**Background**
We make pumps and filters for private pools and sell them through dealers. Owners ask for a cleaner with no cable to tangle. We want a cordless, tracked pool cleaning robot to sell beside our filters.

We have a tool room, plastics and rubber presses, extrusion, blow moulding, machining, sheet-metal work and electronics assembly. Foundries, foam converters, spring makers, and motor and battery firms supply us.

**Goals**
- Clean the floor, walls and waterline of a pool up to 12 x 10 m and 2.5 m deep on one charge, with at least 2.5 h at full power.
- Travel at 10 m/min or more.
- Draw at least 15 m³/h through a clean filter and hold back debris over 0.2 mm.
- Hold 2.5 L of debris, up to 1.5 kg.
- Let the owner empty the filter without tools and without turning the robot over.
- Show its state to someone at the pool's edge.

**Constraints**
- At most 550 x 450 x 300 mm and 13 kg dry.
- Use our 25.2 V, 352 Wh pack: 134 x 136 x 39 mm, 1.6 kg. Draw at most 110 W.
- Fit our 29.4 V charger. Its plug nose is 29 x 11 mm, rounded at one end, with sockets for two 4 mm pins 15 mm apart.
- IP68; the sealed space must pass 0.5 bar.
- It is lifted out full of water, with up to 200 N on the grip.
- Chlorinated and salt pools; sun on the poolside.
- It must sink unaided when put in level.
- Fingers must not reach the pump's moving parts (ISO 13857).
- The owner can lock the drives off for transport; a broken wire in that circuit must also stop them.
- 20,000 a year, at no more than 320 euros each ex works.

## Design

**What the wall asks for**

The floor is easy; the wall sets the layout. There the tracks grip only as hard as something presses them on. A pump jet leaving through the top does that. At 18 m³/h (0.005 m³/s) through 1,750 mm² of open grille the water leaves at 2.9 m/s, and the thrust is 1,000 x 0.005 x 2.9 = 14 N. At a friction of 0.5 the tracks can pull 7 N. Drag and intake take an estimated 2.8 N, so the robot may weigh only 4.2 N in water. Low weight in water therefore decides many choices.

| Choice | Taken | Rejected, and why |
|---|---|---|
| Jet | Up, through the top | To the rear: no force on the wall |
| Brush drive | From the tracks | Own motor: 0.69 kg more, a fourth sealed shaft and driver |
| Sealed space | One box for pack, board and three motors | A pod per motor: each eight-wire lead needs a seal at both ends |
| Last reduction | Ring gear inside the wheel | All in the gearhead: the motor shaft and its seal carry the wheel |
| Filter | Lifts out of the top | Tray underneath: the owner turns 11.5 kg over |

The cost aim also favours the shared brush drive. One wheel and one pinion design each serve all four places.

**Tracks and brushes**

The axles are 308 mm apart. Each 42 mm motor has a 27:1 planetary head. Its 18-tooth pinion drives a 100-tooth ring gear in the rear wheel, 150:1 in all. The wheel carries 42 belt teeth at 12.32 mm pitch and turns at 22 rpm, so the robot travels at 42 x 0.01232 x 22 = 11.4 m/min. The belt turns the front wheel, whose ring gear drives a brush at 122 rpm.

Wheels run on plastic bushes on fixed stubs. The belt has no tensioner: it is moulded 1.1% short, 12.5 mm, which gives about 45 N in each run. Peak torque pulls 7 / 0.0824 = 85 N, so the slack run keeps 45 - 42.5 = 2.5 N when new. TPE relaxes, and a loss of 6% uses that up, so the peak torque must be capped to suit an aged belt.

| Drive | Needed | Available |
|---|---|---|
| Each track | (9.8 + 2.8) / 2 x 0.0824 = 0.52 N m, plus brush 0.3 x 5.56 = 1.7, plus bushes 2 x 0.2 x 90 x 0.0175 = 0.6; together 2.8 N m, with brush and bush drag to be measured | 3 N m rated, 7 peak |
| Pump | 0.18 N m at 3,000 rpm (estimate) | 0.2 N m rated, 0.4 peak |

A wheel's worst load is 90 N of belt, 99 N of gear force and 28 N of weight, taken together as 220 N. Even with its thinnest section at the wall, the stub would see 220 x 37 / 1,450 mm³ = 5.6 MPa, which is low for ABS. On the bush it is 220 / (35 x 27) = 0.23 MPa.

**Water path and filter**

Water enters a 180 x 20 mm slot at 1.4 m/s, lifts a silicone flap and reaches a basket with 180 µm mesh. The windows total about 330 cm², so the flow through them is only 0.15 m/s. A bulkhead and lapped top plates keep the flow round the filter down to small leaks.

Basket and lid hold about 2.75 L. They hang under a dome held by magnets, which lifts straight out; the basket then unlatches and swings open. A light fibre in the dome is lit by lamps in the deck, so no wire has to part.

With the filter out, a ring of vanes still guards the impeller. A finger would have to pass a gap of about 3.9 mm between them, and the blades turn 46 - 35 = 11 mm further in.

**Keeping the box dry and cool**

With both tracks at rated torque the planned power limit leaves the pump 57 x 71 / 81 = 50 W at its shaft, and about 110 - 50 - 14 = 46 W stays as heat. Through a 4 mm plastic floor of 0.032 m² that would add 46 x 0.004 / (0.2 x 0.032) = 29 K. The floor is therefore finned aluminium, wet underneath. The upper box is moulded, and the motors sit on aluminium flanges.

With 0.5 bar inside, the box would push off its floor with 0.05 x 198 x 161 = 1,590 N, or 114 N on each of 14 screws. Drive shafts have one lip seal each and the pump shaft two, with grease between.

**Floating without staying up**

Four foam floats add about 2.1 L. Without them the robot would be 20 N heavier in water and could not climb. Trapped air would keep it up, so small holes vent the filter's lid, the brush well and the spaces between the floor's fins.

**Materials and processes**

At 20,000 a year moulds pay for nearly every shape. They ask for draft, even walls (mostly 3 mm) and slides only where a side feature needs one.

| Pieces | Material | Process |
|---|---|---|
| Chassis, inlet plate, rollers, pump duct, pack clamp | ABS | Injection moulding |
| Shells, rear housing, side and wheel covers, accents, trims, charge socket | ASA, for sun | Injection moulding |
| Motor box | PC-ABS | Injection moulding |
| Dome, skirt, rear cap, panel lens, light strip | PC | Injection moulding |
| Wheels, pinions, end caps, centre support | Acetal | Injection moulding |
| Wheel and pinion bushes | HDPE | Injection moulding |
| Basket and its lid | PP | Injection moulding |
| Impeller | PA6-GF30 | Injection moulding |
| Tracks, brush sleeves, scraper, safety cap | TPE | Injection moulding |
| Drain flaps; gasket and port cover | EPDM; silicone | Compression moulding |
| Box floor, motor flanges | A380, coated | Die casting, then machining |
| Brush shafts; charge pins | Stainless 316; brass | Turning; the shafts' flats are milled |
| Mesh; inlet flap | PP; silicone | Die cutting |
| Floats | Bead foam | Steam moulding |
| Boards | FR4 | Etched and assembled |

Motors, seals, O-rings, sensors, glands, relief valve, magnets and stainless screws are bought.

**Leads and the lock**

Five leads leave the box through glands: two side sensors, panel, charging port and water probe. All but the probe's unplug outside the box, and none crosses a moving joint. A magnetic cap underneath opens a normally closed reed switch through the floor. Cap in, or lead broken, means drives off.

**Assembly and service**

1. Fit motors to flanges, then the board and after it the flanges to the box. Plug in the pack beside it, close the floor and test the box at 0.5 bar from outside, as the pool loads it; from inside, the air could lift the shaft seals' lips and would open the relief valve at 0.3 bar.
2. Lower the box onto two chassis pegs, which align the drive shafts with their bushes. Add pinions and brushes.
3. Fit the tail float, both shells, impeller, duct, top float and rear housing.
4. Fit wheels, side floats and side covers; roll on the belts, then add wheel covers and trims.
5. Drop in the filter.

A dealer changes a belt after prising off two trims and unscrewing two wheel covers.

**Check against the brief**

| Target | Verdict |
|---|---|
| Pool 12 x 10 m | Floor area met: about 215 mm of brush on the floor at 11.4 m/min passes 120 m² in 49 min, before overlap |
| Walls and waterline | **Missed at the rated 11.5 kg**: with about 10.5 L displaced it weighs 9.8 N, against 4.2 allowed. The pieces are estimated at 10.8 kg, which would leave 1.3 N in hand; the limit is 10.9 kg. At the waterline 0.13 L lifted clear of the water uses up that 1.3 N, so the brush's reach there must be worked out. The first robot must be weighed in water, its foam sized to leave 2.9 N there and its climb tested, as flow, friction and drag are estimates; at 11.5 kg that takes (9.8 - 2.9) / 9.8 = 0.7 L more, for which room must be found |
| 2.5 h at full power | Met: 352 / 110 = 3.2 h |
| 10 m/min | Met on the floor: 11.4; **missed** on a wall at about 8.8, until brush or bushes drag less |
| 15 m³/h | To be tested; 18 estimated |
| 0.2 mm debris | **Missed**: the mesh holds 180 µm, but five vent holes of 2 to 2.5 mm (two in the lid, two in the box floor, one in the skirt) lead to the pump and need mesh too, and the five notches for leads in bulkhead and side walls, each open 3 mm or more above its lead, need seals; leaks round the filter to be tested |
| 2.5 L, 1.5 kg | Volume met: about 2.75 L. 1.5 kg on the basket's hinge and latch is to be tested. Even at 10.8 kg, over about 200 g of sand keeps it on the floor. Foam cannot cure that: 1.5 kg of sand weighs about 9 N in water, so a robot light enough to climb with it would float when empty |
| Emptying | Met |
| Visible state | Light strip; it faces forward, so a second light must serve those behind; brightness to be tested |
| Size | Met: 495 x 395 x 265 mm |
| 13 kg | Met: 11.5 |
| Pack and charger | Met: pack clamped in the box; socket 30 x 12 mm, 4 mm pins 15 mm apart |
| 110 W | Not shown until the control has a limit, which isn't in the model yet: while the brushes drag little, motors take (3.2 + 2 x 0.3) x 25.2 = 96 W, plus electronics; with both tracks at rated torque, 0.6 A each, they would take 111 W, which is over. The board must therefore measure the pack's current, and whenever the total nears 110 W the control must slow the pump on the floor, but the tracks on a wall, where grip is short. With 9 W for electronics (estimate) the pump gives up 111 + 9 - 110 = 10 of its 81 W, and so 1 - (71 / 81)^(1/3) = 4% of its flow. On a wall grip keeps each track to 7 / 2 x 0.0824 + 1.7 + 0.6 = 2.6 N m, about 0.52 A; the motors then take 107 W, so the tracks must give up 6 of their 26 W and slow by 23% |
| IP68, 2.5 m, 0.5 bar | To be tested; at 3,000 rpm DIN 3760 allows about 0.2 bar, but 2.3 m of water puts 0.23 on the pump's seals, so they need a higher rating |
| 200 N lift | To be tested; four screws from below and one through each cheek tie the grip's shell to the chassis |
| Chlorine, salt, sun | To be tested |
| Sinks unaided | To be tested |
| Finger guard | Met: gaps of 3.9 mm between the vanes, 11 mm from the blades (2 asked); outlet slots 5.2 mm wide, over 40 mm from the impeller (10 asked) |
| Drive lock | Met |
| 20,000 a year | Served by moulded and die-cast parts |
| 320 euros | Not costed; to be priced before release; served by three motors, shared gears and no tensioners |

Two more weak spots stay open. The pump has only 10% torque in hand; if it needs more, its blades must be flatter. The rear stub is estimated to tilt 0.4° at peak pull, using about 0.5 of the 1.0 mm between pinion and wheel web; creep under the belt's steady 90 N adds to that and must be worked out, and the ribs stiffened to suit. Both need a test.

The model that follows does not yet have the extra foam, and it cannot be released without it. The first robot's weight must size it: 0.7 L put in now would keep a robot of 10.8 kg afloat, with 0.7 x 9.8 - 2.9 = 4 N. To climb with 1.5 kg of sand it would need twice the thrust, and so about three times the pump's power, which would empty the pack in under 1.5 h. Do you accept that it climbs only with under about 200 g of sand in the basket?

design.py (build123d, millimetres) builds the pieces and their assembly, and ends with product, the parts list, where each made piece names the folder of its shop programs. Its other words: bodies: what moves as one, the first standing still; joins: how the copies of a body hold; joints: a tree, each at 0 in the pose drawn; after: joints that move first; holds_by: the pair that keeps a setting, or hand, or load; stops: copies that meet at the end of a range; couples: gears, screws, belts and cables; rolls: how it runs on the floor; cables: drawn only; order: each copy with the way it comes from, and how far; show: about six seconds of the product at work; comes_out: pulls right out; along: threaded on before the wire is fixed; in_place: wound, tied or threaded where it sits; limbs: a latch, tab or flap that bends as part of its piece; yearly: how many are made in a year; spec: the ratings, loads, sizes and flows of such a product; drives: what moves each axis; tools: tool points with their payload. Part 1 of 4:

FILE: design.py
"""Cordless tracked pool cleaner. x runs across (+x is its left), the nose points to -y, the origin is on the floor between the axles."""

import functools
import math

from build123d import *


# ---------------------------------------------------------------- mouldings and screws
WALL, RIB, ROOT_R = 3, 1.8, 1.4
DRAFT, FINE_DRAFT, LEAST_DRAFT, CAST_DRAFT = 1.0, 0.6, 0.52, 3
PILOT = 0.78  # cored hole of a thread-forming screw, as a share of its size
SMALL, MEDIUM, LARGE = 2.9, 3.5, 4.2  # thread-forming screws, A4 stainless
CLEAR = {SMALL: 3.3, MEDIUM: 4.0, LARGE: 4.7, 3: 3.4, 4: 4.5}
BOSS = {SMALL: 6.4, MEDIUM: 7.6, LARGE: 9.0}
WELL_D, PLUG_HOLE = 7.4, 3.2  # a well for a screw head, a hole for a pull-through plug
HOOK_W, HOOK_T, BARB, BARB_RAMP = 6, 1.2, 0.75, 30  # the ramp lets a cover be prised off
COLLAR_D, WASHER = 5, (3.2, 7, 0.5)  # a screw through soft sheet seats on a collar, under an ISO 7089 washer
UP, DOWN, OUT, IN, AFT, FORE = (0, 0, 1), (0, 0, -1), (1, 0, 0), (-1, 0, 0), (0, 1, 0), (0, -1, 0)

# ---------------------------------------------------------------- tracks and wheels
AXLE_Y, AXLE_Z = 154, 87.5
TRACK_X, TRACK_W, TRACK_R, BELT_T = 152, 40, 87.5, 5.2
BELT_SHORT, BELT_EDGE = 0.011, 1.4  # the belt is moulded so much shorter than it runs, and its edge is stepped over the covers
GROOVES, RUN_TEETH = 42, 25  # belt teeth round a wheel, and from axle to axle
BELT_PITCH = 2 * AXLE_Y / RUN_TEETH
PITCH_R = GROOVES * BELT_PITCH / (2 * math.pi)
BELT_R = PITCH_R - BELT_T / 2
TREAD_ROOT, TREAD_TIP, TREAD_BEVEL = 6.6, 5.0, 9
COG_ROOT, COG_TIP, COG_H, COG_FROM, COG_TO = 4.8, 2.8, 4, 12.5, 35  # the belt's inner teeth
WHEEL_X, WHEEL_W, WEB_T, HUB_D, HUB_L = 153, 34.5, 3, 41, 27.6
WHEEL_TURN, BRUSH_TURN = 20 * 360 / GROOVES, 140
SPOKES, WINDOW_R, WINDOW_D, RIM_WALL = 6, 50, 30, 2.6
MODULE, RING_TEETH, PINION_TEETH, BACKLASH = 1.5, 100, 18, 0.3
CENTRES = MODULE * (RING_TEETH - PINION_TEETH) / 2
STUB_D, STUB_X, STUB_SEAT, STUB_END, BUSH_D, BUSH_FLANGE, LUG_W, GUSSET_R = 29, 150, 160, 181, 35, 44, 2.4, 46
GUSSET_T, STUB_RIBS, RIBS_PAST = 2.6, (-45, 0, 45), (5.6, 4)  # the rear stub's ribs end so far behind the last ear and the tail post
COVER_X, COVER_R, COVER_T, DISH_R, COVER_RISE = 188.5, 80.4, 2, 71, 5.5
PIP_D, PIP_AT = 3, (28, 30)  # the stub of a sprue: under the trim on the cover, and at this radius and angle inside the wheel
COVER_SCREW_R, TRIM_HOOK_R, CATCH_H, ARMS = 31, 45, 7, (0, 120, 240)
TRIM = [(67, 10), (55, -6), (26, -108.5)]  # tip, shoulder and notch of one arm: radius, angle
TRIM_STAR = [(38, -1), (31, -13), (14.5, -125)]
TRIM_H, STAR_H, TRIM_T = 5.6, 1.3, 1.8

# ---------------------------------------------------------------- pinions and brushes
DRIVE_ANGLE, BRUSH_ANGLE = 170, 220  # where the pinions stand round their axles
DRIVE_Y, DRIVE_Z = AXLE_Y + CENTRES * math.cos(math.radians(DRIVE_ANGLE)), AXLE_Z + CENTRES * math.sin(math.radians(DRIVE_ANGLE))
BRUSH_Y, BRUSH_Z = -AXLE_Y + CENTRES * math.cos(math.radians(BRUSH_ANGLE)), AXLE_Z + CENTRES * math.sin(math.radians(BRUSH_ANGLE))
SHAFT_D, SHAFT_FLAT, SHAFT_END, TAP_DEPTH, DRILL_DEPTH = 8, 3, 130, 8, 11  # 8 mm shafts, 7 across the flat
PINION_X, PINION_HUB, GEAR_X, GEAR_W = 116, 14, 152, 8
PINION_BELL, CUSHION, CUSHION_GAP = 1, (3.2, 7, 1.5), 1.2
SEAT_D, SEAT_END, SEAT_L, SEAT_FLANGE = 18, 149.5, 15, 22  # the pinions' bushes
BRUSH_R = 50
BRUSH_X, ROLLER_L, ROLLER_R, EDGE_R, EDGE_T = 66, 63, 30.5, 35, 2.5  # a roller is two halves
ROLLER_RECESS, RECESS_R, ROLLER_SCREW_R, ROLLER_BOSS = 13, 24.5, 25, 8.8
ROLLER_SCREWS, ROLLER_SEAT, ROLLER_THREADS, THREAD_SEAT, SPIGOT = (45, 225), 4, (135, 315), 8, (6, 1.5)
SHEET_T, FINS, FIN_T, FIN_BEVEL, TABS, SHEET_GRIP = 2.2, 21, 1.8, 7, 3, 0.65
SHAFT_START, JOURNAL_D, JOURNAL_L, FLAT_FROM = 1, 5, 15, 102
BLADE_T, SUPPORT_HUB, SUPPORT_SCREWS = 3, 15.5, (-209.5, -192.5)

# ---------------------------------------------------------------- canopy
DECK_Z, CREASE_Z, CREASE_RISE = 159, 223, 8.5
SEAM_Y, SEAM_LEAN, SEAM_GAP = 17, 10.5, 0.4
STATIONS = [0, 14, 28, 41, 54, 67, 82, 98, 113, 127, 140, 153, 166, 180]  # round half a ring, from the nose
OVAL_N = 2.5
CROWN = [  # height over the crease, half width, front, rear, fullness in front and behind
    (0, 103, -136, 138, (2.5, 2.5)),
    (8, 99.5, -130, 134, (2.45, 2.55)),
    (16, 95, -121, 122, (2.4, 2.65)),
    (24, 88, -107, 100, (2.3, 2.8)),
    (30, 78, -91, 71, (2.25, 2.8)),
    (34, 66, -73, 43, (2.2, 2.6)),
    (36.8, 43, -51, 14, (2.1, 2.3)),
    (37.9, 19, -33, -5, (2, 2)),
]
CROWN_TIP = (-19, 38.2)
S_LINE = [  # the shoulder, which sweeps from the lip up over each flank; at each station: how far up the skin from the rim, and how proud
    (4, 0.1), (4, 0.1), (4.5, 0.4), (7, 1.1), (12.5, 2.4), (25, 3.6), (34, 3.6), (35, 2.8), (33, 1.3), (28, 0.2), (23, 0), (19, 0), (16, 0), (15, 0),
]
S_ROUND, S_FADE, ROOF_RINGS = 0.5, 35, 12  # half the width of the shoulder's round edge, and how far above it the skin is plain again
LIP = [  # the round lip under the crease, down to the waist: depth, set in from the rim, share of the neck's overhang
    (0, 0, 0), (2.8, -0.9, 0), (5.7, -1, 0), (8.4, -0.3, 0.02), (10.6, 0.6, 0.16), (12.3, 0.6, 0.46), (14, 0.3, 0.76), (15.9, 0.1, 0.94), (18, 0, 1),
]
NECK = [  # at each station in front: the waist set in from the rim, x and y on the deck, how hollow the slope is
    (10.5, 0, -127, 2), (9.5, 43, -127, 2), (7, 86, -127, 1.65), (4.6, 117, -120, 1.35), (3.8, 127, -92, 1.15), (4, 131, -56, 1.2), (4, 132, -8, 1.2), (4, 132, 34, 1.2),
]
COVE = (0, 0.06, 0.2, 0.35, 0.5, 0.66, 0.83, 1)  # rings from the waist to the deck
BUTTRESS = [  # the front edge of each flank's buttress, on each ring of lip and cove: y, and how far ahead of it the neck sweeps out to it
    (-41, 7), (-44.5, 7), (-48, 7), (-51.5, 7), (-54.5, 7), (-56.5, 7), (-58.5, 7), (-60.5, 7), (-62, 7),
    (-63, 7.5), (-60, 9.5), (-52.5, 12.5), (-42.5, 15), (-31.5, 17), (-19, 19), (-6, 20),
]
BUTTRESS_X, SWEEP_POINTS = 133, (0, 2.5, 5.5, 9, 13.5, 19, 26, 35, 46)  # its foot on the deck; places along a ring, ahead of its edge
NECK_DRAFT, NECK_SWEEP = 4, 35  # inside, the neck has no lip, and its sweep is so much longer at the top
KNEE_PAD, KNEE_PAD_Z = [(101, -65), (114, -48.5, 60), (124.8, -20)], (185, 166)  # its face in plan, and its lower edge in front and behind
TURRET = [  # at each station behind the neck: x and y on the deck, how hollow the slope is
    (BUTTRESS_X, -14, 1), (BUTTRESS_X, 30, 1), (BUTTRESS_X, 80, 1.1), (BUTTRESS_X, 130, 1.4), (126, 170, 1.9), (98, 184, 2.2), (50, 186, 2.3), (0, 186, 2.3),
]
RIDGES = [(36, 0), (60, 1), (84, 1.6), (106, 2), (127, 2), (146, 1.8), (161, 1.2), (172, 0)]  # the crease behind each flank, on each ring from the top: y, how proud
LEAST_FLARE, DOME_T, SKIRT_T = 0.15, 3, 2.6
TROUGH = [(-1, 2, 0), (7, 2.6, 0), (9.2, 2.6, 0.25), (14, 2.6, 1.1)]  # the room behind the lip, in rows as the lip's
TROUGH_FLOOR, TROUGH_END, TROUGH_WEEP, POST_D = 13, (-78, -60), (0, -117), 11.6
STRIP_X, STRIP_H, STRIP_DOWN, STRIP_PROUD, STRIP_GAP, STRIP_PLAY = 71, 5.8, 6, 0.2, 0.03, 0.6
LAMP_AT, LAMP, FIBRE_D, FIBRE_HOLE = (119, -4), (8, 12, 10), 3, (80, -50)  # a lamp in the deck each side lights a fibre behind the strip
GRIP = (50, 13, 236)  # finger pocket at the dome's rear edge: half width, front, floor
GRIP_LEDGE = 16  # the pocket runs on so far under the skin
DOME_SCREWS, BRACKET_SCREWS = [(40, -100), (80, -14)], [(58, -57), (58, -26)]
CAP_SCREWS, HOUSING_SCREW, HOUSING_SEAT = [(72, 52), (52, 104)], (84, 23), 222.5
PAD_DOWN, TONGUE_X, TONGUE_Y, LAP = 4.5, 92, (14.5, 45), 4
HOUSING_HOOK = (45, 16, 2.4, 0.85)  # x, width, thickness and barb
MAGNET_AT, MAGNET_D, MAGNET_T = (120, -24), 10, 5
GRILLE_D, GRILLE_BARS = 54, 8

# ---------------------------------------------------------------- chassis and shells
FLOOR_Z, SIDE_X, SIDE_TOP, TAIL_Y, TAIL_Z, CHAMFER_Y = 20.5, 135, 155.8, 213, 46, 185
SIDE = [(-188, FLOOR_Z), (CHAMFER_Y, FLOOR_Z), (TAIL_Y, TAIL_Z), (TAIL_Y - 3.3, TAIL_Z), (208.1, 134.4), (185.4, SIDE_TOP), (-162, SIDE_TOP), (-194, 144.5), (-220, 121),
        (-228.5, 95), (-226, 62, 40), (-206, 28, 20)]
WELL_R, WELL_LEAN, HOOD_LIP, HOOD_PAD, PAD_T = 53.5, 10, 95, 100, 6
WELL_VENT_X, WELL_VENT_D = 100, 8  # the air leaves the crest of the brush's well
BULKHEAD_Y, BULKHEAD_T, BRACE, WEEPS = -122.5, 1.6, (60, -150, 110), [(0, -130), (99, -130)]
LEAD_Z, PANEL_NOTCH, LAMP_NOTCH, SENSOR_NOTCH = 150.6, -128, 124, 58  # where leads are laid through the bulkhead and the side walls
HULL_R, HULL_X, SHELL_SPLIT, CHEEK_X, CHEEK_R, CHEEK_END = 80, 151, 12.5, 137, 73.5, 66
MOUTH = [(0, 90.5), (128, 90.5, 3), (128.5, 83), (136.7, 83), (137.6, -10), (0, -10)]  # the opening for the brush
BAR_Z, SCOOP_X, SCOOP_Y, SCOOP_R = 144, 120, -218, 30
HANDLE = (85, -197, -163, 116)  # half width, front, rear, floor
HANDLE_DRAIN, EYE_SCREW, EYE_BOSS = (60, -180), 16, 8
WINDOW_X, WINDOW_Y, WINDOW = 104, -219.5, [(0, 131), (14, 131, 1.5), (11.5, 116, 1.5), (0, 116)]
WINDOW_MOUTH = [(0, 133), (21, 133, 4), (18, 110, 4), (0, 110)]
BAY_X, BAY_FRONT, BAR_END, BAR_RIB, BAY_END, SHOULDER = 112, -121, 33, 9, 170, (187, 136)
EAR_X, EAR_Z, EAR_PILOT, FRONT_EARS, REAR_EARS = 143, 152, 11, (-120, -15), (30, 118)
TAIL_SCREWS, TAIL_SEAT = [(54, 198), (123, 198)], 118
NOSE_SCREW, NOSE_WEB, NOSE_PILOT = (-212, 104), 6, 11  # a screw through each cheek's web, which ends so far behind it
DRAIN_X, DRAIN_W, DRAIN_Y, PLUG_Y, PLUG_X = 88.5, 50, (189, 202), 207.3, 16
DRAIN_SLOTS, DRAIN_BAR = 3, 2.4  # the bars between a drain's slots carry its flap against the suction
INLET_X, INLET_Y, DUCT_TOP, PLATE_Y = 90, (-97, -77), 44, (-137, -34)
PLATE_SCREWS, SCRAPER_SCREW = [(40, -130), (79, -130), (119, -130), (99, -112)], (25, -69.5)
SCRAPER, SCRAPER_Z, SCRAPER_SLITS = [(90, -63), (128, -86)], 9, (17, 52, 87)
SCRAPER_PLUGS, SCRAPER_SEAT = [(76, -69.5), (118, -86.5)], 1.7
PANEL_X, PANEL_Y, PANEL_TRAY, PANEL_Z, PANEL_EAR = 108, (-146, -129), (-152, -124), 144, (117, -138, 149)
KEYS, KEY_Y, KEY_PAD = (-45, -21, 21, 45), -3.5, (8, 6, 6.6)  # touch keys, and foam pads of 8 squeezed between them and the lens
PORT_X, PORT_Z, PORT_D, PORT_PINS, TETHER = 89, 78, 46, 7.5, (26, 16)
PORT_POCKET = [(-15, -6, 1), (15, -6, 4), (15, 6, 4), (-15, 6, 1)]
PIN_D, PIN_L, PIN_SHANK, PIN_TAIL, PIN_GROOVE = 4, 7, 3.08, 7, (2.2, 1, 2.5)

# ---------------------------------------------------------------- side covers
FLANK_X, FLANK_T, FLANK_Z, FLANK_R, ACCENT_T = 191.5, 2.6, (8, 167), 81.7, 2
FLANK_END = [(112, 0), (117, 9)]  # the blunt corners between wheel and belt: y, and how far from the edge
FLANK_CLEAR = 7  # so far from its edges the cover's back is left free for the belt's teeth
ACCENT = [(-130, 119), (12, 119, 34), (44, 76, 150), (67, 31), (130, 2), (130, 100), (73, 100), (71, 112, 10), (3, 167, 30), (-30, 175), (-130, 175)]
FACET, FACET_SLOPE = [(-112, 17), (67, 31)], 0.04
EYE = (-65, -37, 119.5, 132.5)
FLANK_SCREWS, FLANK_PEGS, FLANK_SEAT = [(-84, 148), (5, 142), (56, 85)], [(-70, 35), (50, 35)], 150
PEG_D, PEG_IN = 7.3, 6
ACCENT_HOOKS, HOOK_REACH, HOOK_ROOT = [(-62, 153, 90), (-20, 153, 90), (32, 114, -90), (63, 58, -90)], 10, 1
SIDE_FLOAT = [(-92, 22, 4), (62, 22, 6), (62, 44, 6), (46, 52, 6), (46, 76, 6), (22, 76, 4), (22, 108, 4), (14, 116, 4), (-70, 116, 6), (-70, 68, 30)]
SIDE_FLOAT_X, SIDE_FLOAT_T, TAIL_FLOAT_X, TAIL_FLOAT_Z = 135.5, 51, 68, 42

# ---------------------------------------------------------------- motor box and pump
FIN_X, FIN_Y, FIN_PITCH, FIN_TIP, CROSS_RIBS = 124, (-9, 159), 7, 1.6, (47, 82, 116)
BEAD_H, AIR_WAYS, AIR_WAY_W, AIR_HOLE_X, AIR_HOLE_D = 1.7, (22, 143), 4, 117, 2.5  # two ways across the fins lead their air to a hole at each side
BASE_Z, BASE_T, BASE_END, HEEL_Z, RIM_T = 30, 4, 179, 35.5, 4
FOOT_SCREWS, HEEL_SCREW, CAP_AT, CAP_D, CAP_H = [(45, -15), (117, -15)], (100, 184), (88, 82), 26, 7
BOX_X, BOX_Y, BOX_Z, BOX_TOP, BOX_T, BOX_RIM = 99, (4.5, 165.5), BASE_Z + BASE_T, 128, 3, 12
BOX_SCREWS = [(0, -2), (56, -2), (105.5, 10), (105.5, 55), (105.5, 132), (105.5, 160), (56, 172), (0, 172)]
BOX_PEG, BOX_PEG_D, BOX_EDGE = (84, 173), 5, 3  # two pegs of the chassis set the box, and so the drive shafts, in line with the bushes
BOX_RIBS_X, BOX_RIBS_Y, RIB_FOOT, RIB_HEAD, RIB_TOP, RIB_TIP = (14, 42), (44, 145), 10, 5, 160, 1.2
WALL_RIB_X, ROOF_RIBS_Y, ROOF_RIB_H, PROPS_Y = 70, (70, 106), 5, (DRIVE_Y - 16, DRIVE_Y, DRIVE_Y + 16)
COLLAR_X, FLANGE_T, MOTOR_PILOT = 106, 3.5, 25
DRIVE_FLANGE = {"bore": 47, "width": 55, "corner": 4.5, "screws": 23, "circle": 35, "seals": 1}  # for a 42 mm motor frame
PUMP_FLANGE = {"bore": 62, "width": 72, "corner": 20, "screws": 27, "circle": 38, "seals": 2}  # for a 57 mm motor frame
GROOVE_W, GROOVE_H, GASKET_W, GASKET_H, SHAFT_INSIDE = 3.6, 2.3, 2.3, 2.9, 20
BLADE_CHORDS, FLOAT_Z, TUNNEL_X = ((9, 10), (37, 38)), 176, 63
SEAL_D, SEAL_L, O_CORD, O_GROOVE = 16, 5, 2, (2.7, 1.5)  # DIN 3760 lip seal 8 x 16 x 5, ISO 3601 O-ring
PUMP_Y, TOWER_D, TOWER_TOP, LEG_R, LEG_PAD = 88, 102, 180, 44, 2
VANES, VANE_R, VANE_T, VANE_SLANT = 52, (46, 54), 1.4, 20  # slots under 4 wide (ISO 13857)
IMPELLER_D, IMPELLER_Z, BLADES, BLADE_RISE, DUCT_Z, DUCT_END, TIP_GAP = 70, 200, 3, 8, 196, 250, 0.9
PUMP_LONGER = SEAL_L  # the pump's shaft passes a second seal
IMPELLER_FOOT, IMPELLER_HUB, SLINGER = TOWER_TOP + PINION_X - COLLAR_X + PUMP_LONGER, 27, 3.5
PACK, PACK_Y, CLAMP_SCREWS, CLAMP_Z, CLAMP_TAP, CLAMP_DRILL = (134, 136, 39), 85, [(76, 42), (76, 122)], 46, 8.5, 12
PACK_Z, PACK_PAD, CLAMP_T, REED_OFF = BOX_Z + 1.3, 2, 2.2, 9  # the reed lies off the magnet's axis, where the field runs along it
BOARD, BOARD_Y, BOARD_Z, BOARD_HOLES, BOARD_POST = (170, 60, 1.6), 41, 109.6, (80, 25), (35, 39)
PANEL_BOARD, PANEL_BOARD_Z = (190, 21, 1.6), 149
PLUGS = {"pack": (-80, 4), "left": (-34, 23), "right": (34, 23), "pump": (0, 23), "reed": (-60, -25), "charge": (-63, 23),
         "panel": (63, 23), "left eye": (-42, -25), "right eye": (62, -25), "probe": (-28, -25)}  # on the main board
PANEL_WIRES = ["+3V3", "GND", "+5V", "KEY", "SDA", "SCL", "FRONT_L", "FRONT_R"]
PANEL_LEADS = {"main": 59, "left lamp": 73, "right lamp": -73, "left eye": 86, "right eye": -86}
DRIVE_MOTOR, PUMP_MOTOR = ((42, 36), (42, 54)), ((57, 59),)  # diameter and length of gearhead and motor
GLANDS, VALVE_AT, PROBE_AT, PROBE_Z = [(80, 128), (-80, 128), (58, 150), (-58, 150), (0, 151.5)], (70, 36), (-70, 36), 137
GLAND_Z, GLAND_WASHER, NUT_T = BOX_TOP + 1.2, (12, 16, 1.5), 3
COUPLING, SIDE_COUPLING, PANEL_COUPLING, PORT_COUPLING = (10, 52), (158, -8, 124), (-6, -138, 120), (119, 152, 110)

# ---------------------------------------------------------------- filter
BASKET_Z, BASKET_T, BASKET_RIM = (32, 152), 2, 3
BASKET_FOOT, BASKET_TOP = (103, -111, -24), (106, -113, 1.5)  # half width, front, rear
CHIMNEY_TOP, FLAP_Y, FLAP_SCREWS, MESH_T = 62, -98, (-66, -22, 22, 66), 0.5
FLAP, FLAP_EDGE, FLAP_HOLE, FLAP_SEAT = (188, 29, 1.5), 4.5, 5, 1.3
MESH_ROWS, REAR_PANES, LID_ROW, LID_PANES = ((42, 88), (92, 142)), 4, (160, 187), 3
HOOD_FOOT, HOOD_TOP, HOOD_Z = (100, -106, -2), (76, -82, -13), 194
HOOD_VENT, VENT_D = (30, -24), 2  # the air under the hood leaves by two small holes
KNUCKLE_X, KNUCKLE_Y, KNUCKLE_D, KNUCKLE_FLATS = (98, 104), 7.5, 3.6, 2  # the flats pass the clips only when the basket stands open at a right angle
LATCH_Z, LATCH_BARB, LATCH_HALF = 138, 1.2, 8


# ---------------------------------------------------------------- drafted features
def lean(depth, degrees=DRAFT):
    """How far a drafted face moves over that depth."""
    return abs(depth) * math.tan(math.radians(degrees))


def polar(r, degrees):
    return r * math.cos(math.radians(degrees)), r * math.sin(math.radians(degrees))


def cone(at, way, d0, d1, length):
    """A round of d0 at the point, and of d1 so far along the way."""
    plane = Plane(origin=at, z_dir=way)
    return Solid.make_cylinder(d0 / 2, length, plane) if abs(d0 - d1) < 1e-6 else Solid.make_cone(d0 / 2, d1 / 2, length, plane)


def boss(tip, way, d, length, degrees=DRAFT):
    """A round of d at its tip that thickens toward its root, so far along the way."""
    return cone(tip, way, d, d + 2 * lean(length, degrees), length)


def pilot(mouth, way, screw, depth):
    """The cored hole of a thread-forming screw, with a lead-in."""
    r = round(PILOT * screw, 1) / 2 + 0.02
    return turned([(0, 0), (r + 0.4, 0), (r, 0.5), (r - lean(depth, LEAST_DRAFT), depth), (0, depth)], mouth, way)


def hole(at, way, screw, length):
    """A clearance hole that starts 1 before the point."""
    return cone(Vector(at) - Vector(way), way, CLEAR[screw], CLEAR[screw], length + 2)


def block(x0, x1, y0, y1, z0, z1):
    return Solid.make_box(abs(x1 - x0), abs(y1 - y0), abs(z1 - z0), Plane((min(x0, x1), min(y0, y1), min(z0, z1))))


def outline(corners, grow=0.0, h=0.0):
    """The lines and arcs through corners (u, v) or (u, v, radius) at height h, set out by grow; each as its two or three points."""
    points = [Vector(*c[:2], h) for c in corners]
    hand = math.copysign(1, sum(a.cross(b).Z for a, b in zip(points, points[1:] + points[:1])))
    ends = []
    for k, c in enumerate(corners):
        a, b = (points[k] - points[k - 1]).normalized(), (points[(k + 1) % len(points)] - points[k]).normalized()
        out = (Vector(a.Y, -a.X) + Vector(b.Y, -b.X)) * (hand / (1 + a.dot(b)))
        at, side = points[k] + out * grow, math.copysign(1, a.cross(b).Z * hand)
        r = max(c[2] + side * grow, 0.2) if len(c) > 2 and c[2] else 0
        run = r * math.sqrt((1 - a.dot(b)) / (1 + a.dot(b)))
        ends.append((at - a * run, at - (out - out.normalized()) * (side * r), at + b * run) if r else (at,))
    return [run for e, following in zip(ends, ends[1:] + ends[:1]) for run in (e, (e[-1], following[0])) if len(run) > 1]


def edge_of(run):
    return Edge.make_three_point_arc(*run) if len(run) > 2 else Edge.make_line(*run)


def face_of(runs):
    return Face(Wire([edge_of(run) for run in runs]))


def oblong(u0, u1, v0, v1, r=0.0):
    return [(u0, v0, r), (u1, v0, r), (u1, v1, r), (u0, v1, r)]


def mirrored(half):
    """The corners of a half outline, and those of its other half."""
    return half + [(-c[0], *c[1:]) for c in reversed(half) if c[0]]


def stack(plane, *levels):
    """Straight-sided solid through levels (corners, height above the plane, grow)."""
    rings = [outline(corners, grow, h) for corners, h, grow in levels]
    faces = [face_of(rings[0]), face_of(rings[-1])]
    for lower, upper in zip(rings, rings[1:]):
        for a, b in zip(lower, upper):
            flat = len(a) == 2 and abs((a[1] - a[0]).cross(b[0] - a[0]).normalized().dot(b[1] - a[0])) < 1e-8
            faces.append(Face(Wire.make_polygon([*a, *b[::-1]])) if flat else Face.make_surface_from_curves(edge_of(a), edge_of(b)))
    return plane * Solid(Shell(faces))


def slab(corners, h0, h1, plane=Plane.XY, grow=0.0, degrees=0.0):
    """The outline at h0, carried to h1; with degrees it widens on the way."""
    if not degrees:
        return plane * Solid.extrude(face_of(outline(corners, grow, h0)), (0, 0, h1 - h0))
    return stack(plane, (corners, h0, grow), (corners, h1, grow + lean(h1 - h0, degrees)))


def turned(profile, at=(0, 0, 0), way=(0, 0, 1)):
    """Solid of revolution from corners (radius, height) about the way."""
    return Plane(origin=at, z_dir=way) * Solid.revolve(Plane.XZ * face_of(outline(profile)), 360, Axis.Z)


def mirror_of(shape, plane=Plane.YZ):
    return shape.solid().mirror(plane)


def both(*shapes):
    """The shapes and their twins on the other side of the robot."""
    return [twin for shape in shapes for twin in (shape, mirror_of(shape))]


def sides(places):
    return [(s * x, *rest) for x, *rest in places for s in ((1, -1) if x else (1,))]


# ---------------------------------------------------------------- the skin
def crease(y):
    """Height of the plane on which the crown stands."""
    return CREASE_Z + y * math.tan(math.radians(CREASE_RISE))


def over_crease(h=0.0):
    return slab([(-300, crease(-300) + h), (300, crease(300) + h), (300, 400), (-300, 400)], -200, 200, Plane.YZ)


def seam_y(z):
    return SEAM_Y + (z - DECK_Z) * math.tan(math.radians(SEAM_LEAN))


def behind_seam(gap=0.0):
    """All that lies behind the joint between the dome and the rear housing."""
    edge = [(seam_y(z) + gap, z) for z in (100, 400)]
    return slab([*edge, (400, 400), (400, 100)], -210, 210, Plane.YZ)


def oval(half, front, rear, fullness=(OVAL_N, OVAL_N)):
    """Half an oval in plan, one point at each station, from the nose to the tail."""
    middle, points = (front + rear) / 2, []
    for station in STATIONS:
        c, s = polar(1, station)
        n = fullness[c < 0]
        r = (abs(s) ** n + abs(c) ** n) ** (-1 / n)
        points.append((half * r * s, middle - (rear - front) / 2 * r * c))
    return points


def hoop(half):
    """A smooth closed curve through half a ring of points (x, y, height over the crease) and their twins."""
    points = [(x, y, crease(y) + h) for x, y, h in (*half, *((-x, y, h) for x, y, h in half[-2:0:-1]))]
    return Wire([Edge.make_spline(points, periodic=True, parameters=[*STATIONS, *(360 - a for a in STATIONS[-2::-1])])])


def banded(rings, *breaks):
    """A solid through the rings, lofted in bands that meet on the rings with those numbers; the last ring may be a point."""
    ends = [0, *breaks, len(rings) - 1]
    skin = [face for first, last in zip(ends, ends[1:]) for face in Shell.make_loft(rings[first:last + 1]).faces()]
    return Solid(Shell([*skin, *(Face(ring) for ring in (rings[0], rings[-1]) if isinstance(ring, Wire))])).fix()


def crown_rib(plan, up, proud):
    """The crown at one station, from the rim toward the tip: three points up its side, three round the shoulder, and those of the roof."""
    tip = Vector(0, *CROWN_TIP)
    points = [Vector(*at, row[0]) for at, row in zip(plan, CROWN)]
    inward, level_way = (Vector(-p.X, tip.Y - p.Y).normalized() for p in (points[0], points[-1]))
    rib = Edge.make_spline([*points, tip], tangents=[(points[1] - points[0]).normalized(), level_way], scale=False)

    def at(run):
        way, swell = rib.tangent_at(run / rib.length), (run / up) ** 3 if run < up else max(1 - (run - up) / S_FADE, 0) ** 3
        return rib.position_at(run / rib.length) + (Vector(0, 0, way.dot(inward)) - inward * way.Z) * proud * swell

    start, end = up - S_ROUND, up + S_ROUND
    roof = [at(end + (rib.length - end) * k / ROOF_RINGS) for k in range(ROOF_RINGS)]
    return [points[0], at(start / 2), at(start), (at(start) + at(up) * 2 + at(end)) / 4, *roof]


@functools.cache
def crown(wall=0.0):
    """The crown above the crease, or the room inside a wall: its side, the shoulder and the roof."""
    (half, front, rear), (tip, high) = CROWN[0][1:4], CROWN_TIP
    ribs = [crown_rib(plan, *shoulder) for plan, shoulder in zip(zip(*(oval(*row[1:]) for row in CROWN)), S_LINE)]
    drawn_in = lambda x, y, h: (x * (1 - wall / half), y * (1 - 2.4 * wall / (rear - front)), h * (1 - wall / high))
    _, y, h = drawn_in(0, tip, high)
    return banded([*(hoop([drawn_in(*p) for p in ring]) for ring in zip(*ribs)), Vertex(0, y, crease(y) + h)], 2, 4)


def rim_plan():
    return oval(*CROWN[0][1:4])


def rim_y(x):
    """The crown's front edge in plan."""
    half, front, rear = CROWN[0][1:4]
    return (front + rear) / 2 - (rear - front) / 2 * (1 - abs(x / half) ** OVAL_N) ** (1 / OVAL_N)


def rim_x(y):
    half, front, rear = CROWN[0][1:4]
    return half * (1 - abs((2 * y - front - rear) / (rear - front)) ** OVAL_N) ** (1 / OVAL_N)


def outward(plan):
    """The way out of a plan, at each of its points from the nose toward the tail."""
    beyond = lambda end, near: end if end[0] else (-near[0], near[1])
    whole = [beyond(*plan[:2]), *plan, beyond(*plan[:-3:-1])]
    return [Vector(b[1] - a[1], a[0] - b[0]).normalized() for a, b in zip(whole, whole[2:])]


def set_in(plan, amounts):
    return [(x - way.X * d, y - way.Y * d) for (x, y), way, d in zip(plan, outward(plan), amounts)]


def flared(top, feet, depth, f, wall):
    """The plan at that share of the way from a top, so deep under the crease, to the feet (x, y, hollow) on the deck; or that of the room inside a wall."""
    shares = [(LEAST_FLARE * f + (1 - LEAST_FLARE) * f ** n, LEAST_FLARE + (1 - LEAST_FLARE) * n * f ** (n - 1)) for _, _, n in feet]
    runs = [Vector(foot[0] - x, foot[1] - y) for (x, y), foot in zip(top, feet)]
    plan = [(x + run.X * share, y + run.Y * share) for (x, y), run, (share, _) in zip(top, runs, shares)]
    slopes = [run.dot(way) * rate / (crease(y) - depth - DECK_Z) for (_, y), run, (_, rate), way in zip(top, runs, shares, outward(plan))]
    return set_in(plan, [wall * math.hypot(1, slope) for slope in slopes])


def level(y, depth, f):
    """Height at that share of the way from so deep under the crease to the deck."""
    return (crease(y) - depth) * (1 - f) + DECK_Z * f


def twins(points):
    return [Vector(-p.X, p.Y, p.Z) for p in points]


def crossing(plan, y):
    """How far along a plan's curve its left side reaches that y."""
    return plan.param_at_point(max(plan.find_intersection_points(Axis((-200, y, 0), OUT)), key=lambda p: p.X))


def ridged(half, ridge, f):
    """A ring of the turret: the smooth plan, drawn out to a corner behind each flank, and shut by a line in front."""
    plan = Edge.make_spline([*half, *((-x, y) for x, y in half[-2::-1])])
    y, proud = ridge
    t0, t1 = crossing(plan, 0), crossing(plan, y)

    def at(t, more):
        p = plan.position_at(t)
        return Vector(p.X + more, p.Y, level(p.Y, 0, f))

    side = [at(t0 + (t1 - t0) * k / 5, proud * (k / 5) ** 2) for k in range(6)]
    stern = [at(t1 + (0.5 - t1) * k / 7, proud * (k == 0)) for k in range(8)]
    runs = [side, stern + twins(stern[-2::-1]), twins(side[::-1])]
    return Wire([*(Edge.make_spline(run, parameters=list(range(len(run)))) for run in runs), Edge.make_line(runs[-1][-1], side[0])])


@functools.cache
def turret(wall=0.0):
    """The rear housing's body between the deck and the crease, or the room inside a wall."""
    shares = [k / (len(RIDGES) - 1) for k in range(len(RIDGES))]
    return Solid.make_loft([ridged(flared(rim_plan()[-len(TURRET):], TURRET, 0, f, wall), ridge, f) for ridge, f in zip(RIDGES, shares)])


def lip_plan(fixed, share):
    """The rim, set in by a size and by a share of the neck's overhang."""
    overhangs = [row[0] for row in NECK] + [NECK[-1][0]] * (len(STATIONS) - len(NECK))
    return set_in(rim_plan(), [fixed + share * overhang for overhang in overhangs])


def buttressed(half, depth, f, edge, wall):
    """A ring of the skirt: the neck, swept out to the front edge of each buttress, and the buttresses' leaning flanks, shut by a line behind the seam."""
    plan, (y, sweep), end = Edge.make_spline([*((-x, y) for x, y in half[:0:-1]), *half]), edge, seam_y(CREASE_Z) + 9

    def flank(y):
        z, slope = level(y, depth, f), (BUTTRESS_X - rim_x(y)) / (crease(y) - DECK_Z)
        return Vector(BUTTRESS_X - slope * (z - DECK_Z) - wall * math.hypot(1, slope), y, z)

    t = crossing(plan, y)
    step, rest = flank(y).X - plan.position_at(t).X, (t - 0.5) * plan.length - SWEEP_POINTS[-1]
    runs = [*SWEEP_POINTS, *(SWEEP_POINTS[-1] + rest * k / 7 for k in range(1, 8))]
    neck = [plan.position_at(t - run / plan.length) + Vector(step * math.exp(-run / sweep) * (run < runs[-1]), 0) for run in runs]
    neck = [Vector(p.X, p.Y, level(p.Y, depth, f)) for p in neck]
    marks = [*SWEEP_POINTS, *(SWEEP_POINTS[-1] + 15 * k for k in range(1, 8))]
    bow = Edge.make_spline(twins(neck[:-1]) + neck[::-1], parameters=[*marks, *(2 * marks[-1] - mark for mark in marks[-2::-1])])
    side = [flank(y + (end - y) * k / 4) for k in range(5)]
    left, right = (Edge.make_spline(run, parameters=list(range(5))) for run in (side, twins(side[::-1])))
    return Wire([bow, left, Edge.make_line(left @ 1, right @ 0), right])


def cove(wall):
    """The skirt's plans from the waist down to the deck, each with the waist's depth and its share of the way."""
    waist = LIP[-1][0]
    return [(flared(lip_plan(0, 1)[:len(NECK)], [row[1:] for row in NECK], waist, f, wall), waist, f) for f in COVE]


def skirt_body():
    """The dome's round lip, the waist under it, the flared cove and the buttresses."""
    lip = [(lip_plan(fixed, share)[:len(NECK)], depth, 0) for depth, fixed, share in LIP[:-1]]
    return banded([buttressed(*ring, edge, 0) for ring, edge in zip(lip + cove(0), BUTTRESS)], len(lip) // 2, len(lip) + 1)


@functools.cache
def skirt_room(wall):
    """The room inside the skirt's wall, which narrows on above the waist."""
    rings = cove(wall)
    plan, waist, _ = rings[0]
    neck = [(set_in(plan, [lean(waist - depth, NECK_DRAFT)] * len(plan)), depth, 0) for depth, _, _ in LIP[:-1]]
    edges = [(y + 0.8 * wall, sweep + NECK_SWEEP * (1 - depth / waist) ** 3) for (y, sweep), (_, depth, _) in zip(BUTTRESS, neck + rings)]
    return banded([buttressed(*ring, edge, wall) for ring, edge in zip(neck + rings, edges)], len(neck) // 2, len(neck), len(neck) + 1, len(neck) + 4)


def knee_pad():
    """Fills the hollow behind the buttress's overhang, in which the core would catch."""
    front, rear, (high, low) = KNEE_PAD[0][1], KNEE_PAD[-1][1], KNEE_PAD_Z
    upright = slab([*KNEE_PAD, (BUTTRESS_X, rear), (BUTTRESS_X, front)], low - 1, CREASE_Z, degrees=DRAFT)
    return upright & across([(front - 2, high), (rear + 2, low), (rear + 2, CREASE_Z + 1), (front - 2, CREASE_Z + 1)])


def lip_band(rows, more=0.0, ruled=False):
    """A solid round the front of the rim, through rows as the lip's, set in by so much more."""

    def ring(depth, fixed, share):
        half = [Vector(x, y, crease(y) - depth) for x, y in lip_plan(fixed + more, share)[:len(NECK)]]
        bow = Edge.make_spline(twins(half[:0:-1]) + half, parameters=[*(-a for a in STATIONS[len(half) - 1:0:-1]), *STATIONS[:len(half)]])
        return Wire([bow, Edge.make_line(bow @ 1, bow @ 0)])

    return Solid.make_loft([ring(*row) for row in rows], ruled)


def over_floor(down=0.0):
    """All that lies above the skirt's top plate, which is sunk behind the lip; or above a face so far down in the plate."""
    foot, head = TROUGH_END
    corners = [(-300, crease(-300) - TROUGH_FLOOR), (foot, crease(foot) - TROUGH_FLOOR), (head, crease(head)), (300, crease(300)), (300, 400), (-300, 400)]
    return slab(corners, -200, 200, Plane.YZ, grow=down)


# ---------------------------------------------------------------- running gear
def wheel_place(side, x, y, z, turn=0.0):
    """A place on a cross axis, z pointing outward; the turn is as seen from the left, on both sides."""
    return Plane(origin=(side * x, y, z), x_dir=(0, side, 0), z_dir=(side, 0, 0)).location * Rot(0, 0, turn if side > 0 else 180 - turn)


def gear(teeth, radii, thicker, z0, z1):
    """Involute teeth between two radii, the first on +x; thicker is added to each on the pitch circle."""
    pitch, angle = MODULE * teeth / 2, math.radians(20)
    base, roll = pitch * math.cos(angle), lambda a: math.tan(a) - a
    half = lambda r: math.degrees((math.pi * MODULE / 2 + thicker) / (2 * pitch) + roll(angle) - roll(math.acos(min(base / r, 1))))
    steps, runs = (max(radii[0], base), pitch, radii[1]), []
    for a in (360 * k / teeth for k in range(teeth)):
        rise, fall = ([(*polar(r, a + way * half(r)), z0) for r in steps[::-way]] for way in (-1, 1))
        gap = [(*polar(r, a + turn), z0) for r, turn in ((radii[0], half(0.1) + 0.5), (radii[0], 360 / teeth - half(0.1) - 0.5))] if radii[0] < base else []
        root = [fall[-1], *gap, (*polar(steps[0], a + 360 / teeth - half(steps[0])), z0)]
        runs += [rise, (rise[-1], fall[0]), fall, *zip(root, root[1:])]
    return Solid.extrude(face_of(runs), (0, 0, z1 - z0))


def flat_bore(z0, z1, degrees=LEAST_DRAFT):
    """The drafted bore for an 8 mm shaft with its flat toward +x, from its mouth at z0."""
    less = lean(z1 - z0, degrees)
    flat = slab([(SHAFT_FLAT + 0.02 + less, z0), (SHAFT_FLAT + 0.02, z1), (9, z1), (9, z0)], -9, 9, Plane.XZ)
    way = UP if z1 > z0 else DOWN
    return cone((0, 0, z0), way, SHAFT_D + 0.04 + 2 * less, SHAFT_D + 0.04, abs(z1 - z0)).cut(flat).fuse(lead_in(z0, way))


def lead_in(z, way):
    return cone((0, 0, z), way, SHAFT_D + 1.2, SHAFT_D - 2.6, 1.4)


def hook(at, turn, grip, stout=0.0):
    """A snap arm that hangs from the point. Its barb faces the turn's way and catches grip below; where no slide reaches, the arm is as stout as the barb."""
    root = [(BARB + 0.05, 0), (BARB, -stout), (0, -stout)] if stout else [(0, 0)]
    crest, tip = -grip - lean(BARB, BARB_RAMP), -grip - 2.8
    profile = [(-HOOK_T - 0.1, 0), *root, (0, -grip), (BARB, crest), (BARB, crest - 0.4), (-0.18, tip), (0.05 - HOOK_T, tip)]
    return Pos(at) * Rot(0, 0, turn) * slab(profile, -HOOK_W / 2, HOOK_W / 2, Plane.XZ)


def hook_slot(at, turn, depth):
    return Pos(at) * Rot(0, 0, turn) * block(-HOOK_T - BARB - 0.4, 0.05, -HOOK_W / 2 - 0.2, HOOK_W / 2 + 0.2, -depth, depth)


def round_belt(tooth):
    """The corners of a tooth (radius, along), repeated at every pitch round the belt as it is moulded."""
    end = [Pos(AXLE_Y * (1 - BELT_SHORT), 0) * Rot(0, 0, 360 * k / GROOVES) for k in range(-(GROOVES // 4), GROOVES // 4 + 1)]
    run = [Pos((AXLE_Y - (k + 0.5) * BELT_PITCH) * (1 - BELT_SHORT), 0) * Rot(0, 0, 90) for k in range(RUN_TEETH)]
    half = [(place * Pos(r, v)).position for place in end + run for r, v in tooth]
    return [(way * p.X, way * p.Y) for way in (1, -1) for p in half]


def tooth(root, root_w, tip, tip_w):
    return [(root, -root_w / 2), (tip, -tip_w / 2), (tip, tip_w / 2), (root, root_w / 2)]


def belt_room(r, z0, z1):
    """All that lies within that radius of the moulded belt's two centres."""
    half = AXLE_Y * (1 - BELT_SHORT)
    return block(-half, half, -r, r, z0, z1).fuse(*[cone((x, 0, z0), UP, 2 * r, 2 * r, z1 - z0) for x in (-half, half)])


def make_track():
    """Drawn as moulded, 12.5 shorter than its way round the wheels. In 85 Shore A that stretch is 45 N in each run, so the slack run stays taut
    under the drive's peak pull of 85 N."""
    inner = BELT_R - BELT_SHORT * PITCH_R
    back = inner + BELT_T
    tread, edge = (round_belt(tooth(back, TREAD_ROOT, top, width)) for top, width in ((TRACK_R, TREAD_TIP), (back + 0.3, TREAD_ROOT - 0.2)))
    cogs = slab(round_belt(tooth(inner + 0.5, COG_ROOT + 0.25, inner - COG_H, COG_TIP)), -1, TRACK_W + 1)
    with BuildPart() as track:
        add(stack(Plane.XY, (tread, 0, 0), (tread, TRACK_W - TREAD_BEVEL, 0), (edge, TRACK_W, 0)))
        add(belt_room(inner, 0, TRACK_W) & cogs.fuse(block(-300, 300, -99, 99, -2, COG_FROM)), mode=Mode.SUBTRACT)
        add(belt_room(inner + BELT_EDGE, COG_TO, TRACK_W), mode=Mode.SUBTRACT)
    return track.part


def make_wheel():
    rim, groove_r, face = BELT_R, BELT_R - COG_H - 0.3, GEAR_W + WEB_T
    ring_r, hub_r, bore_r, top = MODULE * RING_TEETH / 2, HUB_D / 2, BUSH_D / 2 + 0.15, COVER_X - WHEEL_X
    groove = tooth(rim - 0.2, COG_ROOT + 0.6, groove_r, COG_TIP + 0.5)
    grooved = [(p.X, p.Y) for k in range(GROOVES) for p in (Vector(*c).rotate(Axis.Z, 360 * k / GROOVES) for c in groove)]
    with BuildPart() as wheel:
        add(cone((0, 0, 0), UP, 2 * rim, 2 * (rim - lean(face, FINE_DRAFT)), face))
        add(gear(RING_TEETH, (ring_r - 0.8 * MODULE, ring_r + 1.3 * MODULE), BACKLASH, 0, GEAR_W), mode=Mode.SUBTRACT)
        add(slab(grooved, face, WHEEL_W, degrees=-FINE_DRAFT).cut(slab(grooved, face, WHEEL_W + 1, grow=-RIM_WALL, degrees=FINE_DRAFT)))
        add(turned([(0, 0), (hub_r, 0), (hub_r + 0.2, GEAR_W + 1), (hub_r, HUB_L), (0, HUB_L)]))
        add([Rot(0, 0, 360 * k / SPOKES) * slab(oblong(hub_r - 1, groove_r - 1.5, -RIB / 2, RIB / 2), face + 9, face - 0.5, degrees=FINE_DRAFT) for k in range(SPOKES)])
        add([boss((*polar(COVER_SCREW_R, a), top), DOWN, BOSS[SMALL], top - face + 0.5, FINE_DRAFT) for a in ARMS])
        add(boss((*polar(*PIP_AT), 0), UP, PIP_D, GEAR_W + 0.5))
        add([turned([(0, 0), (bore_r + 0.8, 0), (bore_r + 0.27, 0.6), (bore_r, HUB_L), (0, HUB_L)]),
             *[cone((*polar(WINDOW_R, (k + 0.5) * 360 / SPOKES), GEAR_W), UP, WINDOW_D, WINDOW_D + 0.2, WEB_T) for k in range(SPOKES)],
             *[pilot((*polar(COVER_SCREW_R, a), top), DOWN, SMALL, top - face + 1) for a in ARMS]], mode=Mode.SUBTRACT)
    return wheel.part


def make_wheel_bush():
    length, flange = STUB_END - STUB_X, WHEEL_X - STUB_X - 0.3
    with BuildPart() as bush:
        add(turned([(STUB_D / 2 + 1, 0), (BUSH_FLANGE / 2, 0), (BUSH_FLANGE / 2, flange), (BUSH_D / 2 + 0.27, flange),
                    (BUSH_D / 2, length - 0.6), (BUSH_D / 2 - 0.5, length),
                    (STUB_D / 2 + 0.17, length), (STUB_D / 2 + 0.17 + lean(length - 0.6, FINE_DRAFT), 0.6)]))
        with PolarLocations(0, 2):
            add(block(STUB_D / 2 - 1, BUSH_FLANGE, -LUG_W / 2 - 0.3, LUG_W / 2 + 0.3, -1, 1.7), mode=Mode.SUBTRACT)
    return bush.part


def make_end_cap():
    """A cup that reaches into the stub; two lugs key it in the stub's end."""
    cup, deep = STUB_D / 2 - WALL - 0.15, STUB_END - STUB_SEAT
    foot = cup - lean(deep)
    with BuildPart() as cap:
        add(turned([(CLEAR[LARGE] / 2, -deep), (foot - 0.6, -deep), (foot, 0.6 - deep), (cup, 0), (BUSH_FLANGE / 2, 0), (BUSH_FLANGE / 2, WALL), (cup - 2.2, WALL, 1),
                    (foot - 2.2, WALL - deep, 1), (CLEAR[LARGE] / 2, WALL - deep)]))
        with PolarLocations(0, 2):
            add(block(cup - 1, STUB_D / 2 - 0.3, -LUG_W / 2, LUG_W / 2, -2, 0))
    return cap.part

def make_wheel_cover():
    with BuildPart() as cover:
        add(turned([(0, 0), (DISH_R + 0.5, 0), (COVER_R - 3.2, COVER_RISE - COVER_T), (COVER_R - 2, COVER_RISE - COVER_T), (COVER_R - 1.8, -1), (COVER_R, -1),
                    (COVER_R - 0.15, COVER_RISE, 1.5), (COVER_R - 3.8, COVER_RISE, 2), (DISH_R, COVER_T, 4), (0, COVER_T)]))
        add(boss((0, 0, COVER_RISE), DOWN, PIP_D, COVER_RISE - 1))
        with PolarLocations(COVER_SCREW_R, 3):
            add(cone((0, 0, -1), UP, CLEAR[SMALL], CLEAR[SMALL], 4), mode=Mode.SUBTRACT)
        # slots for the trim's hooks, each with a catch behind it
        catch = slab(oblong(0.11, 1.6, -HOOK_W / 2 - 1, HOOK_W / 2 + 1), -CATCH_H, 0.5, degrees=FINE_DRAFT)
        add([Pos(*polar(TRIM_HOOK_R, a)) * Rot(0, 0, 180 * bool(a)) * catch for a in ARMS])
        add([hook_slot((*polar(TRIM_HOOK_R, a), 0), 180 * bool(a), CATCH_H + 1) for a in ARMS], mode=Mode.SUBTRACT)
    return cover.part


def star(arm):
    return [polar(r, a - turn) for turn in ARMS for r, a in arm]


def make_left_trim():
    ceiling = TRIM_H - TRIM_T
    with BuildPart() as trim:
        add(stack(Plane.XY, (star(TRIM), 0, 0), (star(TRIM), TRIM_H - 1, -0.3), (star(TRIM), TRIM_H, -1.3)))
        add(stack(Plane.XY, (star(TRIM_STAR), TRIM_H, 0), (star(TRIM_STAR), TRIM_H + STAR_H, -1)))
        add(stack(Plane.XY, (star(TRIM), 0, -TRIM_T), (star(TRIM), ceiling, -TRIM_T - 0.3)), mode=Mode.SUBTRACT)
        add(stack(Plane.XY, (star(TRIM_STAR), ceiling, -1.2), (star(TRIM_STAR), ceiling + STAR_H, -2)), mode=Mode.SUBTRACT)
        add([hook((*polar(TRIM_HOOK_R, a), ceiling), 180 * bool(a), ceiling + COVER_T + CATCH_H, ceiling) for a in ARMS])
    return trim.part


def make_right_trim():
    with BuildPart() as trim:
        add(mirror_of(make_left_trim(), Plane.XZ))
    return trim.part


def make_pinion():
    """Its bore is belled. On a motor's shaft it is screwed through a rubber washer, and so rocks to take up 0.7 between motor and bush."""
    pitch, foot, socket = MODULE * PINION_TEETH / 2, GEAR_X - PINION_X, SHAFT_END - PINION_X
    top, tip = foot + GEAR_W, PINION_HUB / 2 - lean(foot, LEAST_DRAFT)
    with BuildPart() as pinion:
        add(turned([(0, 0), (tip - 0.5, 0), (tip, 0.5), (PINION_HUB / 2, foot), (0, foot)]))
        add(gear(PINION_TEETH, (pitch - 1.25 * MODULE, pitch + MODULE), -0.05, foot, top))
        add(turned([(0, socket + 3), (3.9, socket + 3), (4.2, foot + 2.5), (9, foot + 2.5, 1), (9.2, top), (0, top)]), mode=Mode.SUBTRACT)
        add([flat_bore(0, socket, PINION_BELL), hole((0, 0, socket), UP, 3, 3)], mode=Mode.SUBTRACT)
    return pinion.part


def make_pinion_bush():
    """Two lugs key it in its seat, and the pinion keeps it there. It bears next to the teeth, and opens inward."""
    bore, seat, flange = PINION_HUB / 2 + 0.2, SEAT_D / 2 + 0.04, GEAR_X - SEAT_END - 0.5
    with BuildPart() as bush:
        add(turned([(bore + lean(SEAT_L + flange, FINE_DRAFT), -SEAT_L), (seat - 0.6, -SEAT_L), (seat - lean(SEAT_L - 0.8, LEAST_DRAFT), 0.8 - SEAT_L), (seat, 0),
                    (SEAT_FLANGE / 2, 0), (SEAT_FLANGE / 2, flange), (bore + 0.5, flange), (bore, flange - 0.5)]))
        with PolarLocations(0, 2):
            add(block(seat - 1, SEAT_FLANGE / 2 - 0.3, -LUG_W / 2, LUG_W / 2, -2, 0.5))
    return bush.part


def make_brush_shaft():
    length, r, journal = SHAFT_END - SHAFT_START, SHAFT_D / 2, JOURNAL_D / 2
    with BuildPart() as shaft:
        add(turned([(0, 0), (journal - 0.5, 0), (journal, 0.5), (journal, JOURNAL_L), (r - 0.5, JOURNAL_L), (r, JOURNAL_L + 0.5), (r, length - 0.5),
                    (r - 0.5, length), (0, length)]))
        add(block(SHAFT_FLAT, SHAFT_D, -SHAFT_D, SHAFT_D, 0, length), mode=Mode.SUBTRACT)
        add(tapped_end(length), mode=Mode.SUBTRACT)
    return shaft.part


def tapped_end(z):
    """An M3 hole in the end of a shaft."""
    return turned([(0, z), (1.5, z), (1.5, z - TAP_DEPTH), (1.25, z - TAP_DEPTH), (1.25, z - DRILL_DEPTH), (0, z - DRILL_DEPTH - 0.75)])


def roller_radius(z):
    """The barrel is slimmest in the middle of the roller."""
    return ROLLER_R + lean(z, LEAST_DRAFT)


def roller_mouth(grow=0.0):
    """The open end of a roller, down to its spokes."""
    return boss((0, 0, ROLLER_L - ROLLER_RECESS), UP, 2 * (RECESS_R + grow), ROLLER_RECESS + 1, CAST_DRAFT)


def make_roller_half():
    """An open tube on four spokes, which floods; z runs from the middle of the roller to its raised edge.
    Two wells take screws, and two their threads, in spigots that centre the other half."""
    floor, edge, hub, (spigot, reach) = ROLLER_L - ROLLER_RECESS, ROLLER_L - EDGE_T, FLAT_FROM - BRUSH_X, SPIGOT
    screws, threads = ([polar(ROLLER_SCREW_R, turn) for turn in turns] for turns in (ROLLER_SCREWS, ROLLER_THREADS))
    with BuildPart() as half:
        add(turned([(RECESS_R - 1, ROLLER_L), (EDGE_R, ROLLER_L, 0.8), (EDGE_R, edge), (roller_radius(edge), edge), (ROLLER_R, 0), (ROLLER_R - 1.8, 0),
                    (ROLLER_R - 2.35, edge), (RECESS_R - 1, edge)]))
        add([boss((0, 0, hub), UP, 13.6, floor - hub), *[boss((*at, 0), UP, ROLLER_BOSS, ROLLER_L, LEAST_DRAFT) for at in screws + threads],
             *[boss((*at, -reach), UP, spigot, reach) for at in threads]])
        with PolarLocations(0, 4, 45):
            add(slab(oblong(6, ROLLER_SCREW_R - 3.6, -RIB / 2, RIB / 2), hub + 1, floor, degrees=DRAFT))
        add(stack(Plane.XY, (oblong(ROLLER_R - 1, ROLLER_R + 0.9, -0.8, 0.8), 0, 0),
                  (oblong(ROLLER_R - 1, ROLLER_R + 0.9, -0.8, 0.8), edge + 0.5, lean(edge, LEAST_DRAFT))))
        add(roller_mouth().cut(*[boss((*at, ROLLER_L + 2), DOWN, ROLLER_BOSS + 0.5, ROLLER_RECESS + 3, LEAST_DRAFT) for at in screws + threads]), mode=Mode.SUBTRACT)
        add([flat_bore(floor, hub), lead_in(hub, UP)], mode=Mode.SUBTRACT)
        add([*[boss((*at, ROLLER_SEAT), UP, 5.8, ROLLER_L, LEAST_DRAFT) for at in screws], *[hole((*at, 0), UP, SMALL, ROLLER_SEAT) for at in screws],
             *[cone((*at, 0), UP, spigot + 0.2, spigot + 0.1, reach + 0.2) for at in screws],
             *[boss((*at, THREAD_SEAT), UP, 5.8, ROLLER_L, LEAST_DRAFT) for at in threads],
             *[pilot((*at, -reach), UP, SMALL, THREAD_SEAT + reach + 0.1) for at in threads]], mode=Mode.SUBTRACT)
    return half.part


def make_brush_sheet():
    """An endless sleeve in 50 Shore A, stretched over the roller, keyed on its rib and shut in by its raised edges."""
    end = ROLLER_L - EDGE_T - 0.3
    outer = roller_radius(end) + SHEET_T
    fin = slab([(outer - 1, -end), (outer + 6, -end), (BRUSH_R, FIN_BEVEL - end, 2), (BRUSH_R, end - FIN_BEVEL, 2), (outer + 6, end), (outer - 1, end)], -FIN_T / 2,
               FIN_T / 2, Plane.XZ)
    tab = slab([(-4, -6), (0, -6), (0, -11), (4, -11), (4, 11), (0, 11), (0, 6), (-4, 6)], -outer - 1.2, 1 - outer, Plane.YZ, degrees=DRAFT)
    with BuildPart() as sheet:
        add(turned([(ROLLER_R - SHEET_GRIP, 0), (roller_radius(end) - SHEET_GRIP, end), (outer, end), (outer, -end), (roller_radius(end) - SHEET_GRIP, -end)]))
        add([Rot(0, 0, 180 + 360 * k / FINS) * fin for k in range(1, FINS)])
        add([Pos(0, 0, (2 * k + 1) * end / TABS - end) * tab for k in range(TABS)])
        add(stack(Plane.XY, *((oblong(ROLLER_R - 2, ROLLER_R + 0.95, -0.85, 0.85), z, lean(z, LEAST_DRAFT)) for z in (-end - 1, 0, end + 1))), mode=Mode.SUBTRACT)
    return sheet.part


def make_centre_support():
    """A blade between the rollers; its hub carries the inner ends of both shafts."""
    (front, rear), bore = SUPPORT_SCREWS, JOURNAL_D / 2 + 0.11
    with BuildPart() as support:
        add(slab([(BRUSH_Y - 9, BRUSH_Z - 9, 8), (BRUSH_Y + 9, BRUSH_Z - 9, 8), (rear + 2, HOOD_PAD - 16), (rear, HOOD_PAD), (front, HOOD_PAD), (front - 2, HOOD_PAD - 16)],
                 -BLADE_T / 2, BLADE_T / 2, Plane.YZ))
        add(both(boss((SUPPORT_HUB, BRUSH_Y, BRUSH_Z), IN, 10.5, SUPPORT_HUB)))
        add([cone((0, y, HOOD_PAD), DOWN, BOSS[SMALL], BOSS[SMALL], 12) for y in SUPPORT_SCREWS])
        add(both(turned([(0, 0), (bore, 0), (bore + 0.14, SUPPORT_HUB - 0.5), (bore + 0.6, SUPPORT_HUB), (0, SUPPORT_HUB)], (0, BRUSH_Y, BRUSH_Z), OUT)),
            mode=Mode.SUBTRACT)
        add([pilot((0, y, HOOD_PAD), DOWN, SMALL, 10.5) for y in SUPPORT_SCREWS], mode=Mode.SUBTRACT)
    return support.part


# ---------------------------------------------------------------- chassis
def across(corners, half=200.0):
    """A profile in y and z, carried across the robot."""
    return slab(corners, -half, half, Plane.YZ)


def along(half, y0=-300.0, y1=300.0):
    """A profile in x and z, given by its left half, carried along the robot."""
    return slab([c for c in mirrored(half) if c[0]], -y1, -y0, Plane.XZ)
